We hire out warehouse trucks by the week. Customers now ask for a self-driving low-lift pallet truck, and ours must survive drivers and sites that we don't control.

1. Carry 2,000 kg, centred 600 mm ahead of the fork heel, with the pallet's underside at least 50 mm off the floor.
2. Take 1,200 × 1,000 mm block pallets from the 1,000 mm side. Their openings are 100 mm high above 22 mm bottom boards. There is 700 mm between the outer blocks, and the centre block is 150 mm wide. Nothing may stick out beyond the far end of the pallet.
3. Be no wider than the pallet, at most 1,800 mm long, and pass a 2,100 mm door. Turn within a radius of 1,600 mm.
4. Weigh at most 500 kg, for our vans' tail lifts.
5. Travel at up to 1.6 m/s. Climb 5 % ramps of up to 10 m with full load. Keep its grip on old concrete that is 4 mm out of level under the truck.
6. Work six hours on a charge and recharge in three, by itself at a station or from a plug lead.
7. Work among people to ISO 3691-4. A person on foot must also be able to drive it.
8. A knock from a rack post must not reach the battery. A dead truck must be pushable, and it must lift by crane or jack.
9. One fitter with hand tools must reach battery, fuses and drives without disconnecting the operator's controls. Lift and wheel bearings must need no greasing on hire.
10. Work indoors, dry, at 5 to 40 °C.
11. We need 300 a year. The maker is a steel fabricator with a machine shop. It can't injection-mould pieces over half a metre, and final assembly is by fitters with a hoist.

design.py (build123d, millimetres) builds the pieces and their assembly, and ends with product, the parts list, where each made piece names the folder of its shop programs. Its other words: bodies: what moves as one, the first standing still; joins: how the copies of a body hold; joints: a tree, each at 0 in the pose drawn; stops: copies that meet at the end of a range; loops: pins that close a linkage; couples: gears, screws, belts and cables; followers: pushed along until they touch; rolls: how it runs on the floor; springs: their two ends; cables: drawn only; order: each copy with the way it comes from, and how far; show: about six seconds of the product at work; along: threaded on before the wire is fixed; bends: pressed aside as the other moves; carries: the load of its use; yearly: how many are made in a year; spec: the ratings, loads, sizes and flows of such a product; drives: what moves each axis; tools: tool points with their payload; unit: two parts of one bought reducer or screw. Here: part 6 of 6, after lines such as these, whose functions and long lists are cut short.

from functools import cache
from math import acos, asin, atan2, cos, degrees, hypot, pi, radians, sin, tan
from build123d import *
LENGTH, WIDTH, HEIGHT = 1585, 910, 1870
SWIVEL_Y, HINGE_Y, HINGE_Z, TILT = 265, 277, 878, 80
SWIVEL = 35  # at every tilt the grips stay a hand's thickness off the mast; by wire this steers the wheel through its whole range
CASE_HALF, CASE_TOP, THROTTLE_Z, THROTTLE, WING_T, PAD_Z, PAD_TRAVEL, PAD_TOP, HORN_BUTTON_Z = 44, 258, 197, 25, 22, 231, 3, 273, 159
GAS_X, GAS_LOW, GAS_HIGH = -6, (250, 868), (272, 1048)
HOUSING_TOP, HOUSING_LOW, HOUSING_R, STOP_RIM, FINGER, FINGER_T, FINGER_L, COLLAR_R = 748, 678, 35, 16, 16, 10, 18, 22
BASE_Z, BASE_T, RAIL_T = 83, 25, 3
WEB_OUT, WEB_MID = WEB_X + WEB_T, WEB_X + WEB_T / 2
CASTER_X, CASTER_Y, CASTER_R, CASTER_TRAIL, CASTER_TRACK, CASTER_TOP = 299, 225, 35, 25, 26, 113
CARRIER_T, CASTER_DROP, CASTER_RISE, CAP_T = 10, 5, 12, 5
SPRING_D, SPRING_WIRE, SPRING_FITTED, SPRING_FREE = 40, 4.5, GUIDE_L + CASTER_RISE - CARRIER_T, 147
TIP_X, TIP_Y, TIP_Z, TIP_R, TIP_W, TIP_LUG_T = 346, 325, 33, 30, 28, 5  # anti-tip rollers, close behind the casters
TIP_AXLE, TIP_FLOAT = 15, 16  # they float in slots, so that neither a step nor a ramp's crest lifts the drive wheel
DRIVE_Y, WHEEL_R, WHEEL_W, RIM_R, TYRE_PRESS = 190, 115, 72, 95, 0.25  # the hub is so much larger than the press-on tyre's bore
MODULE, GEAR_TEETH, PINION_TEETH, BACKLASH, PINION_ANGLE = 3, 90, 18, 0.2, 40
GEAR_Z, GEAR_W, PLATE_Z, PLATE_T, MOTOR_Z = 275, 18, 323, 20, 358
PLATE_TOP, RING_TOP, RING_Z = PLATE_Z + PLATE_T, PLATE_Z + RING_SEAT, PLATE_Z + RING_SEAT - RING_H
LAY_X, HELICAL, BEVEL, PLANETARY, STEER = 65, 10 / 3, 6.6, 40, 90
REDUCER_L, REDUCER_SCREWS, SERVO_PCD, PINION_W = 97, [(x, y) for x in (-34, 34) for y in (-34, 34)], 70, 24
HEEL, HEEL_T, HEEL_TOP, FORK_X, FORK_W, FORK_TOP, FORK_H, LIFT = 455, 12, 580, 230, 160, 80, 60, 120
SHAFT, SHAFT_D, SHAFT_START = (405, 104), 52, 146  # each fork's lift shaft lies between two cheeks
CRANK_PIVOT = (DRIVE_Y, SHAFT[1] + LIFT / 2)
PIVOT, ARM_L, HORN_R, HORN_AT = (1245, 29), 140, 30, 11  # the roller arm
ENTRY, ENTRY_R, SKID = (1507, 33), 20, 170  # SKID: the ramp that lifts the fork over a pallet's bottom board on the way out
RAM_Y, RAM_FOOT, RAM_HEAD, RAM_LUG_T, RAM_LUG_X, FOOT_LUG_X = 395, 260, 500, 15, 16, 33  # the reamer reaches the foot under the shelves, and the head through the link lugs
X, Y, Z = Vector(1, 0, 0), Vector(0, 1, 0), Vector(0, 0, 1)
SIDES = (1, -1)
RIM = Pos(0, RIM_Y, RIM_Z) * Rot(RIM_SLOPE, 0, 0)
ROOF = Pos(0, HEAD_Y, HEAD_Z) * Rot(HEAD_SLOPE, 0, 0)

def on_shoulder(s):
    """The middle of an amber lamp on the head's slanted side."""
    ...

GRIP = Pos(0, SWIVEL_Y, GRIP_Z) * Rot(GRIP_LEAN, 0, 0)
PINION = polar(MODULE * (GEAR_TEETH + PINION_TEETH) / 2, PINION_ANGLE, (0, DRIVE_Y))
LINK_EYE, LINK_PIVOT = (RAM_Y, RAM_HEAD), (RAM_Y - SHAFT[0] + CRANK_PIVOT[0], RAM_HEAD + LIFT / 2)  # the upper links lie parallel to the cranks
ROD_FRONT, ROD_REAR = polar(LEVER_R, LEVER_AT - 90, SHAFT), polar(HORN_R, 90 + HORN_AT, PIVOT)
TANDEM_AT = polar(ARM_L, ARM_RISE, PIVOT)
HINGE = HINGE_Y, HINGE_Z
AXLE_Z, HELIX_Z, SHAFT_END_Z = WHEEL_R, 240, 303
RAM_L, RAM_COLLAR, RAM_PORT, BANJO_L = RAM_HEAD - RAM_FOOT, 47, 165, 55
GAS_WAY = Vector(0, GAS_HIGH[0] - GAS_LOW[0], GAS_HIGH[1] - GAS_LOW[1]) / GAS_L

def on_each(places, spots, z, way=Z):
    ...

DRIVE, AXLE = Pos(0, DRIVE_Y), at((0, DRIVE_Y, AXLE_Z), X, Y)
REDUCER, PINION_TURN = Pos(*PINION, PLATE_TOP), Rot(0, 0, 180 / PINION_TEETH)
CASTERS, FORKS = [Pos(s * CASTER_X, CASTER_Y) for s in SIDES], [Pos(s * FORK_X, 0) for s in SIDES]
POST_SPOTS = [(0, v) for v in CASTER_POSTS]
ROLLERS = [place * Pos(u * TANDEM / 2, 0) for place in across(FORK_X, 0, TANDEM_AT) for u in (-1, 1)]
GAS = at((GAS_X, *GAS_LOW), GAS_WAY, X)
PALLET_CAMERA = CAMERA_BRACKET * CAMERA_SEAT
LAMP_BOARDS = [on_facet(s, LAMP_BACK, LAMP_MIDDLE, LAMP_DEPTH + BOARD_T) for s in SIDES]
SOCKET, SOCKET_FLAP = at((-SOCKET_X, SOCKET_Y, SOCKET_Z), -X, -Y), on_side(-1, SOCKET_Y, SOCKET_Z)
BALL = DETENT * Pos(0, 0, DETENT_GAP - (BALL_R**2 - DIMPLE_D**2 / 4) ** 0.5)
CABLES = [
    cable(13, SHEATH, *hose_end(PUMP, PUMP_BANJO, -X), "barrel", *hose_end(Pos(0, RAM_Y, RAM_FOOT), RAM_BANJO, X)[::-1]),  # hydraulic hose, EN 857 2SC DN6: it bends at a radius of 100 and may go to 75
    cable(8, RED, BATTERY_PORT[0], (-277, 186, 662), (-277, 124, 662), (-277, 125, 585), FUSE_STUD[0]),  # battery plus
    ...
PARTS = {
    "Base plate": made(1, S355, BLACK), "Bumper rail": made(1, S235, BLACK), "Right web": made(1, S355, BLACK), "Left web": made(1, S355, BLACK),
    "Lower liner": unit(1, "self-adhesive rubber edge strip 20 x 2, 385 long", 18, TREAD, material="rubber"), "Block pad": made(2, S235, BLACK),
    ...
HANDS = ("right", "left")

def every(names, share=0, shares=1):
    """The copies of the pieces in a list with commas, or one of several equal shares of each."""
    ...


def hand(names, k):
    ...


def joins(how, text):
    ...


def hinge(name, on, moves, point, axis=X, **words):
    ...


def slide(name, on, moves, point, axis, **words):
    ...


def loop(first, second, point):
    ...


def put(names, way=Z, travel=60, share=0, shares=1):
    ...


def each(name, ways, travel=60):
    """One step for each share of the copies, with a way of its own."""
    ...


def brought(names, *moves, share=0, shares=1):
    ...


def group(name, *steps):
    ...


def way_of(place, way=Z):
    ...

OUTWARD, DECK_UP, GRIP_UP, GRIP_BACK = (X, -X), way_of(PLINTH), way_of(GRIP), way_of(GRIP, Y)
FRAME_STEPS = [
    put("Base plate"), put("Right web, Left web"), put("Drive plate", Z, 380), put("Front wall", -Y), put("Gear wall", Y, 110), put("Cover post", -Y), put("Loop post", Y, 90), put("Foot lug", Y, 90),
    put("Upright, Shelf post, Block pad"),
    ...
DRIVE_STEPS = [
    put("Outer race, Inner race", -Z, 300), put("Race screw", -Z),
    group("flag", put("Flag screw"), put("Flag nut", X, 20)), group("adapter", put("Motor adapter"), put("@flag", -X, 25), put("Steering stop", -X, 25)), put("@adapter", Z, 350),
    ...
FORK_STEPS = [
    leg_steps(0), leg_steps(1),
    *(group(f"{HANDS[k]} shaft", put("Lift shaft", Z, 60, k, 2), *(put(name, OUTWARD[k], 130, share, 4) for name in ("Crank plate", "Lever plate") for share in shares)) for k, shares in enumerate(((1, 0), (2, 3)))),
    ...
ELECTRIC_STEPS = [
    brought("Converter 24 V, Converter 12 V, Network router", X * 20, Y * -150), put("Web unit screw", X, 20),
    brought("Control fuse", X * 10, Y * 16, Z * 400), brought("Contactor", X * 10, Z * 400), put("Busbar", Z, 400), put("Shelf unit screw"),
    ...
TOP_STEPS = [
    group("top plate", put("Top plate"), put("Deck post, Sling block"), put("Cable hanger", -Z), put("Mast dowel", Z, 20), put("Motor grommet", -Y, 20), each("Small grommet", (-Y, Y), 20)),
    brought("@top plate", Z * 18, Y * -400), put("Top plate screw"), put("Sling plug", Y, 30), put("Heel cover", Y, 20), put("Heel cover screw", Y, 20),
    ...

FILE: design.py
DECK_STEPS = [
    group("deck", put("Deck"), put("Plinth", DECK_UP), put("Plinth screw", -DECK_UP, 30), put("Legend ring, Push button", DECK_UP), put("Stop button", DECK_UP), put("Button nut", -DECK_UP, 50)),
    brought("@deck", Z * 230, Y * -480), put("Deck screw", DECK_UP, 20)]
COVER_STEPS = [  # last on, first off, with deck and tiller in place. No lead ends on the shell; with it off, the two lamps' plugs are pulled from below, and the band follows
    group("band", put("Band"), *(put(f"{HANDS[k].title()} lens", -way_of(board), 40) for k, board in enumerate(LAMP_BOARDS)),
          *(each(name, [-way_of(board) for board in LAMP_BOARDS], 30) for name in ("Lamp board", "Lamp board screw")),
          put("Seam strip", -Z, 50), put("Side block", Y, 60, 1, 2), put("Side insert", Y, 20, 1, 2)),
    put("@band", way_of(RIM, -Y), 480), put("Side block screw", Y, 20, 1, 2),
    group("shell", put("Shell"), put("Hatch frame", Y), put("Hatch", -Y), put("Side block", Y, 60, 0, 2), put("Side insert", Y, 20, 0, 2), put("Front block", -Z), put("Front insert", -Z, 20),
          put("Charge flap", way_of(SOCKET_FLAP), 20), put("Flap nut", -way_of(SOCKET_FLAP), 20)),
    put("@shell", -Y, 480), put("Side block screw", Y, 20, 0, 2), put("Front block screw", -Z, 50)]
TILLER_STEPS = [
    group("tiller back", put("Tiller back"), put("Lift key", GRIP_BACK, 30), put("Lift key nut", -GRIP_BACK, 30)),
    group("tiller", put("Tiller arm"), put("Right cheek, Left cheek", -Z), put("Spine gusset", GRIP_UP), put("Spine", GRIP_UP, 130), put("Tilt stop", X, 80),
          put("Throttle unit, Throttle shaft, Belly plunger", -GRIP_BACK), put("Throttle unit screw", -GRIP_BACK, 20), each("Throttle wing", OUTWARD, 20), each("Wing screw", OUTWARD, 20),
          put("@tiller back", GRIP_BACK), put("Tiller front", -GRIP_BACK),
          put("Tiller front screw", -GRIP_BACK, 50), put("Tiller back screw", GRIP_BACK, 50), put("Belly pad", GRIP_UP)),
    put("Gas spring rod, Gas spring tube", -Y), put("Lower spring pin", X, 70), put("@tiller", Z, 240), put("Hinge pin", X, 80), put("Hinge pin screw", Y, 25), put("Upper spring pin", X, 80),
    put("Arm cover", -Y, 10)]
HEAD_STEPS = [
    put("Screen housing", -Y), put("Screen screw", Y, 30), *(put("Mast grommet", -Y, 30, k, 5) for k in (3, 4)), put("Display", -Y),
    put("Camera bracket", Y), put("Camera bracket screw", Y, 20), put("Pallet camera", way_of(PALLET_CAMERA)), put("Pallet camera screw", way_of(PALLET_CAMERA), 20),
    put("Lidar", -Z), put("Lidar screw"), put("Front camera"), put("Front camera screw"),
    group("head", put("Head top"), put("Top camera"), put("Top camera nut", -Z, 30), each("Amber lamp, Amber lamp bezel", [way_of(on_shoulder(s)) for s in SIDES], 20),
          each("Amber lamp screw", [-way_of(on_shoulder(s)) for s in SIDES], 20), put("Spot bracket", way_of(ROOF)), put("Bracket screw", way_of(ROOF), 30), put("Bracket nut", -way_of(ROOF), 20),
          put("Spot lamp, Spot lens"), each("Spot screw", OUTWARD, 20)),
    put("@head", Z, 110), put("Head belly", -Z, 100), put("Head screw", -Z, 100)]
ORDER = [step for steps in (FRAME_STEPS, DRIVE_STEPS, FORK_STEPS, ELECTRIC_STEPS, TOP_STEPS, DECK_STEPS, TILLER_STEPS, HEAD_STEPS, COVER_STEPS) for row in steps for step in row]

# ================================================================ Mechanism
ROLLER_NAMES = [f"{name} {place} roller" for name in HANDS for place in ("front", "rear")]
BODIES = {
    "body": ["Base plate-1"],
    "drive unit": every("Inner race, Motor adapter, Steering gear, Gear dowel, Gear screw, Gearbox screw, Flag nut, Flag screw, Steering stop, Gearbox case, Traction stator, Motor screw, Brake, Brake screw, Encoder, Encoder screw"),
    "drive wheel": every("Gearbox output, Wheel hub, Drive tyre, Wheel screw"), "layshaft": every("Gearbox layshaft"), "traction rotor": every("Gearbox input, Traction rotor, Brake disc"),
    "pinion": every("Reducer output, Steering pinion, Pinion washer, Pinion screw"), "steering rotor": every("Reducer input, Steering rotor"),
    "barrel": every("Barrel"), "ram": every("Ram"),
    "forks": [copy for k in (0, 2) for copy in every("Cable clamp, Cable clamp screw", k, 3)] + every(
                   "Fork, Fork rib, Fork tip, Heel plate, Heel cheek, Inner cheek, Heel doubler, Link lug, Ram lug, Heel rail, Heel cover, Heel cover screw, Conduit, Conduit bush, Rib grommet, "
                   "Pallet sensor, Pallet sensor nut, Tip laser, Tip laser nut, Ram pin, Ram pin screw, Shaft bush, Lug bush, Pivot pin, Pivot pin screw, Arm shim, Entry shim, Entry axle, Entry axle screw"),
    "crank": every("Lift shaft, Crank tie, Crank plate, Lever plate, Shaft pin, Shaft pin screw, Shaft shim, Crank pin, Crank pin screw, Crank shim, Lever pin, Lever pin screw"),
    **{f"{name} {body}": hand(pieces, k) for k, name in enumerate(HANDS) for body, pieces in (
        ("link", "Inner link plate, Outer link plate, Link pin, Inner link shim, Outer link shim, Link washer, Link screw"), ("rod", "Rod end, Rod nut, Push rod, Rod eye, Eye bush"),
        ("arm", "Roller arm, Arm bush, Horn pin, Horn pin screw, Tandem pin, Tandem pin screw"), ("tandem", "Tandem plate, Tandem bush, Roller axle, Axle screw, Roller inner ring, Roller shim"),
        ("entry roller", "Entry roller"), ("tip axle", "Tip sleeve, Tip washer, Tip screw, Tip nut"), ("tip roller", "Tip roller"),
        ("caster carrier", "Caster plate, Caster carrier, Guide sleeve, Caster screw, Carrier bush"),
        ("caster fork", "Caster fork"), ("caster wheel", "Caster wheel"))},
    **{name: every("Roller outer ring, Roller core, Roller tyre", k, 4) for k, name in enumerate(ROLLER_NAMES)},
    "column": every("Swivel inner ring, Swivel shaft, Swivel finger, Swivel nut, Magnet ring, Column cap, Column, Hinge lug, Hinge web, Hinge bush, Tilt switch, Tilt switch nut, Lower spring pin"),
    "tiller": every("Right cheek, Left cheek, Hinge pin, Hinge pin screw, Tilt stop, Tiller arm, Arm cover, Upper spring pin, Spine, Spine gusset, "
                    "Throttle unit, Throttle unit screw, Tiller front, Tiller back, Lift key, Lift key nut, Tiller front screw, Tiller back screw"),
    "detent": every("Detent ball"), "gas rod": every("Gas spring rod"), "gas tube": every("Gas spring tube"), "throttle": every("Throttle shaft, Throttle wing, Wing screw"), "belly pad": every("Belly plunger, Belly pad"),
}
JOINTS = [
    hinge("steer", "body", "drive unit", (0, DRIVE_Y, RING_Z), Z, range=[-STEER, STEER]),  # an overrun ends on the stop screw at STEER_STOP
    hinge("traction", "drive unit", "drive wheel", AXLE.position), hinge("layshaft", "drive unit", "layshaft", (LAY_X, DRIVE_Y, HELIX_Z), Z),
    hinge("traction rotor", "drive unit", "traction rotor", (0, DRIVE_Y, MOTOR_Z), Z),
    hinge("pinion", "body", "pinion", REDUCER.position, Z), hinge("steering rotor", "body", "steering rotor", (*PINION, PLATE_TOP + REDUCER_L), Z),
    hinge("cylinder foot", "body", "barrel", (0, RAM_Y, RAM_FOOT)), slide("lift", "barrel", "ram", (0, RAM_Y, RAM_PORT + RAM_FOOT), Z, range=[0, LIFT]),
    hinge("cylinder head", "ram", "forks", (0, RAM_Y, RAM_HEAD)), hinge("crank", "body", "crank", (0, *CRANK_PIVOT)),
    *(joint for name, s in zip(HANDS, SIDES) for joint in (
        hinge(f"{name} link", "body", f"{name} link", (s * WEB_MID, *LINK_PIVOT)), hinge(f"{name} rod", "crank", f"{name} rod", (s * FORK_X, *ROD_FRONT)),
        hinge(f"{name} arm", "forks", f"{name} arm", (s * FORK_X, *PIVOT)),
        hinge(f"{name} tandem", f"{name} arm", f"{name} tandem", (s * FORK_X, *TANDEM_AT), range=[-6, 62], after={"lift": LIFT}),  # it has no stop: the floor sets it
        hinge(f"{name} entry roller", "forks", f"{name} entry roller", (s * FORK_X, *ENTRY)),
        slide(f"{name} tip float", "body", f"{name} tip axle", (s * TIP_X, TIP_Y, TIP_Z), Z, type="turn-slide", about=list(X), range=[0, TIP_FLOAT], holds_by="load"),
        hinge(f"{name} tip roller", f"{name} tip axle", f"{name} tip roller", (s * TIP_X, TIP_Y, TIP_Z)),
        slide(f"{name} caster spring", "body", f"{name} caster carrier", (s * CASTER_X, CASTER_Y, CASTER_TOP), Z, range=[0, CASTER_RISE], holds_by="load"),  # it also drops CASTER_DROP into a dip
        hinge(f"{name} caster swivel", f"{name} caster carrier", f"{name} caster fork", (s * CASTER_X, CASTER_Y, BASE_Z), Z),
        hinge(f"{name} caster wheel", f"{name} caster fork", f"{name} caster wheel", (s * CASTER_X, CASTER_Y + CASTER_TRAIL, CASTER_R)))),
    *(hinge(name, f"{HANDS[k // 2]} tandem", name, place.position) for k, (name, place) in enumerate(zip(ROLLER_NAMES, ROLLERS))),
    hinge("tiller swivel", "body", "column", (0, SWIVEL_Y, HOUSING_TOP), Z, range=[-SWIVEL, SWIVEL], holds_by="hand"),  # straight ahead the detent holds it
    slide("detent", "body", "detent", BALL.position, Y, range=[-1.2, 0]),
    hinge("tiller tilt", "column", "tiller", (0, *HINGE), range=[0, TILT], holds_by="hand"),  # the gas spring raises it
    hinge("gas spring foot", "column", "gas rod", GAS.position), slide("gas spring", "gas rod", "gas tube", GAS.position, GAS_WAY),
    hinge("throttle", "tiller", "throttle", (GRIP * Pos(0, 0, THROTTLE_Z)).position, range=[-THROTTLE, THROTTLE], holds_by="hand"),
    slide("belly pad", "tiller", "belly pad", (GRIP * Pos(0, 0, PAD_Z)).position, -GRIP_UP, range=[0, PAD_TRAVEL], holds_by="hand"),
]
ROCKING = {0: 0, 30: 12.2, 60: 25, 90: 39, LIFT: 55.6}  # at each lift, how far the floor rocks the tandems back on their arms
LIFTING = [{"move": {"lift": lift, **{f"{name} tandem": angle for name in HANDS}}, "seconds": 0.3, "steady": True} for lift, angle in ROCKING.items()]

product = {
    "name": "Autonomous pallet mover, 2000 kg",
    "yearly": 300,
    "pieces": {name: {**entry, "folder": entry["folder"] or name.lower().replace(" ", "_")} if "folder" in entry else entry for name, (_, entry) in PARTS.items()},
    "bodies": BODIES,
    "joins": [
        # MAG fillet welds
        *joins("weld", "Right web to Base plate; Left web to Base plate; Drive plate to Right web; Drive plate to Left web; Front wall to Drive plate; Front wall to Right web; "
                       "Front wall to Left web; Foot lug to Drive plate; Foot lug to Gear wall; Gear wall to Drive plate; Gear wall to Right web, Left web; "
                       "Cover post to Drive plate; Loop post to Drive plate; Cable hanger to Top plate; Upright to Base plate; Shelf post to Base plate; Right shelf to Right web; Left shelf to Left web; "
                       "Right shelf, Left shelf to Upright; Right shelf, Left shelf to Shelf post; Tray post to Right shelf; Guard post to Left shelf; Socket plate to Left shelf; Sling block to Top plate; "
                       "Bumper rail to Base plate; Skirt to Base plate; "
                       "Scanner guard to Skirt; Tip lug to Base plate; Block pad to Base plate; Guide sleeve to Caster carrier; Deck post to Top plate; Fork rib to Fork; Fork tip to Fork; Fork to Heel plate; Heel cheek to Heel plate; "
                       "Heel cheek to Fork; Heel doubler to Heel plate; Heel doubler to Heel cheek; Heel doubler to Link lug; Inner cheek to Heel plate; Inner cheek to Heel doubler; "
                       "Link lug to Heel plate; Ram lug to Heel plate; Heel rail to Heel plate; Heel rail to Link lug; Heel rail to Ram lug; Crank plate to Lift shaft; "
                       "Lever plate to Lift shaft; Rod eye to Push rod; Mast post to Mast foot; Screen plate to Mast post; Boom to Mast post; Head post to Boom; Column cap to Swivel shaft; "
                       "Column to Column cap; Hinge web to Hinge lug; Right cheek, Left cheek to Tiller arm; Spine gusset to Tiller arm; Spine gusset to Spine"),
        *([f"{name}-{k}", f"Fork rib-{rib}", "weld"] for name, k, rib in (("Heel cheek", 1, 1), ("Conduit", 1, 2), ("Conduit", 2, 3), ("Heel cheek", 2, 4))),
        *(["Crank tie-1", f"Crank plate-{k}", "weld"] for k in (2, 3)), ["Swivel finger-1", "Column cap-1", "weld"],
        *([lug, "Column cap-2", "weld"] for lug in every("Hinge lug")),
        *joins("press", "Clinch nut to Bulkhead; Standoff to Tray; Carrier bush to Guide sleeve; Crank bush to Right web, Left web; Web bush to Right web, Left web; "
                        "Shaft bush to Heel cheek, Inner cheek; Gear dowel to Steering gear; Lug bush to Link lug; Link pin to Inner link plate; Eye bush to Rod eye; Arm bush to Roller arm; Tandem bush to Tandem plate; "
                        "Roller inner ring to Roller axle; Roller outer ring to Roller core; Side insert to Side block; Front insert to Front block; Swivel outer ring to Swivel housing; "
                        "Swivel inner ring to Swivel shaft; Hinge bush to Hinge lug; "
                        "Tilt stop to Right cheek, Left cheek; Lower spring pin to Hinge lug; Upper spring pin to Tiller arm; Belly pad to Belly plunger; "
                        "Small grommet to Cable hanger; Conduit bush to Conduit; Drive tyre to Wheel hub; Top plate dowel to Right web, Left web; Mast dowel to Top plate"),
        *([piece, hole, "press"] for piece, hole in zip(every("Mast grommet, Rib grommet, Motor grommet"), (
            "Mast post-1", "Mast post-2", "Boom-1", "Mast post-2", "Screen plate-1", "Fork rib-2", "Fork rib-3", *["Cable hanger-1"] * 3))),
        *joins("glue", "Bumper to Bumper rail; Hatch frame to Shell; Hatch to Hatch frame; Side block to Shell, Band; Front block to Shell; Band to Seam strip; Right lens to Band; Left lens to Band; "
                       "Display to Screen housing; Magnet ring to Swivel shaft; Arm cover to Tiller arm; Lower liner, Upper liner to Right web; Lane liner to Left web"),
        *joins("overmould", "Roller tyre to Roller core"),
    ],
    "joints": JOINTS,
    "loops": [loop("crank", "forks", (0, *SHAFT)), loop("gas tube", "tiller", (GAS_X, *GAS_HIGH)),
              *(loop(f"{name} {body}", other.format(name), (s * x, *spot)) for name, s in zip(HANDS, SIDES)
                for body, other, x, spot in (("link", "forks", WEB_MID, LINK_EYE), ("rod", "{} arm", FORK_X, ROD_REAR)))],
    "stops": [*({"joint": "lift", "at": end, "between": every("Ram, Barrel")} for end in (0, LIFT)),
              *({"joint": "tiller tilt", "at": end, "between": ["Tilt stop-1", "Hinge lug-1"]} for end in (0, TILT)),
              *({"joint": "tiller swivel", "at": s * SWIVEL, "between": every("Swivel finger, Swivel housing")} for s in SIDES),
              *({"joint": f"{name} tip float.slide", "at": end, "between": hand("Tip sleeve, Tip lug", k)[:2]} for k, name in enumerate(HANDS) for end in (0, TIP_FLOAT)),
              *({"joint": "belly pad", "at": end, "between": every("Belly plunger, Throttle unit")} for end in (0, PAD_TRAVEL)),
              *({"joint": f"{name} caster spring", "at": CASTER_RISE, "between": hand("Guide sleeve, Spring cap", k)[::2]} for k, name in enumerate(HANDS))],
    "couples": [{"follows": "pinion", "drive": "steer", "ratio": -GEAR_TEETH / PINION_TEETH, "between": every("Steering pinion, Steering gear")},
                {"follows": "steering rotor", "drive": "pinion", "ratio": PLANETARY, "between": every("Reducer input, Reducer output"), "unit": True},
                {"follows": "layshaft", "drive": "traction", "ratio": BEVEL, "between": every("Gearbox layshaft, Gearbox output"), "unit": True},
                {"follows": "traction rotor", "drive": "layshaft", "ratio": -HELICAL, "between": every("Gearbox input, Gearbox layshaft"), "unit": True}],
    "followers": [{"joint": "detent", "between": every("Detent ball, Swivel shaft"), "toward": 1}],
    "bends": [every("Heel cover, Bulkhead")],
    "rolls": {"along": [0, 1, 0], "driven_by": "traction",
              "wheels": [["traction", "Drive tyre-1"], *map(list, zip(ROLLER_NAMES, every("Roller tyre"))), *([f"{name} caster wheel", wheel] for name, wheel in zip(HANDS, every("Caster wheel")))]},
    "springs": [{"copy": spring, "from": [f"{HANDS[k // 2]} caster carrier", list(place.position)], "to": ["body", list(place.position + Z * SPRING_FITTED)]}
                for k, (spring, place) in enumerate(zip(every("Caster spring"), on_each(CASTERS, POST_SPOTS, CASTER_TOP + CARRIER_T)))],
    "drives": [{"joint": "traction", "by": every("Traction stator, Traction rotor"), "rated": 160, "peak": 400, "speed": 800, "brake": True},  # 7.96 Nm x 22; 1.6 m/s
               {"joint": "steer", "by": every("Steering stator, Steering rotor"), "rated": 215, "peak": 640, "speed": 90},  # 1.27 Nm x 200
               {"joint": "lift", "by": every("Barrel, Ram"), "rated": 25400, "peak": 28600, "speed": 30, "brake": True}],  # 16 and 18 MPa; its brake is the check valve
    "tools": [{"on": "Fork-1", "at": [0, HEEL + 600, FORK_TOP], "payload_kg": 2000}],
    "carries": [{"on": every("Fork"), "newtons": 19620}],

    # Rails
    #   51.2 V from the battery, fuse 150 A beside its plug: through contactor and busbar to the traction drive (65 A, 160 A peak), the steering drive (12 A, 36 A peak,
    #     fuse 20 A) and the pump (32 A, fuse 40 A), each by a plus and a minus cable; ahead of the contactor through the control fuse (10 A) to both converters (7 A).
    #     The frame carries no current. The left push button works the battery's isolating relay. Contacts and socket charge it with 30 A, each through 2 x 6 mm2
    #     and a 40 A fuse in the battery, and are dead until its board sees a charger.
    #   24 V, 8 A, from its converter: IO board (2 A), safety controller, scanners, tip lasers, contactor coil, and both drives' logic, encoders and brake output,
    #     which stay awake while the contactor is open.
    #   12 V, 10 A, from its converter: computer, router and lidar. The computer feeds the display, and each of the three cameras by a USB lead of its own.
    # Drivers and inputs. Each has the cable of its name in CABLES; all but the red and blue ones and the motor's phases carry both poles.
    #   Traction motor (three phases of 16 mm2), brake (24 V, 1 A) and encoder: traction drive. Steering motor and encoder: steering drive.
    #   Pump relay, lowering valve, lamps and sounder: outputs of the IO board. Position switches, pallet sensor, throttle, horn and lift keys: its inputs and CAN.
    #     Its lift, safety and supply leads have plugs that fit no other socket; the plugs of sensors, loads and CAN have three, two and four poles.
    #   Stop buttons, bumper, scanners' field outputs, tip lasers, belly switch, the pair of tilt switches, the tiller's angle and the right push button (manual or
    #     automatic): two channels each to the safety controller. Scanners and lidar send their ranges through the router to the computer, which checks the fields again.
    #   The drives pass the safety controller their encoders' signals, by which it picks the scanners' fields and watches speed and direction: 1.6 m/s body first only,
    #     walking pace in manual, and 0.3 m/s forks first, where the forks hide the floor from the scanners (ISO 3691-4). At 0.3 m/s the laden truck stops within 70,
    #     and either tip laser stops it 300 short of what it sees.
    #   At a protective stop the drives brake, then it takes their torque off and lets the brake close. Stop buttons and bumper open the contactor too.
    #     Every stop cuts the common feed of pump relay and lowering valve.
    #   There is no fan: the units give their heat to tray and webs, and the bulkhead has vents.
    "cables": CABLES,
    "order": ORDER,
    "show": [{"move": {"traction": -400}, "seconds": 1.3},
             *LIFTING[1:],
             {"light": True, "move": {"traction": 0}, "seconds": 1.3},
             {"move": {"tiller tilt": 50}, "seconds": 0.7},
             {"move": {"steer": STEER, "tiller swivel": SWIVEL}, "seconds": 0.9},
             {"move": {"steer": 0, "tiller swivel": 0, "tiller tilt": 0}, "seconds": 0.8},
             *LIFTING[-2::-1]],
    "spec": {"size": [LENGTH, WIDTH, HEIGHT], "grams": 420000, "volts": 51.2, "watts": 470, "run_hours": 6,
             "loads": [{"joint": "tiller tilt", "newtons": 400}, {"joint": "tiller swivel", "newton_metres": 170}]},  # a hand's full force on the grip
}
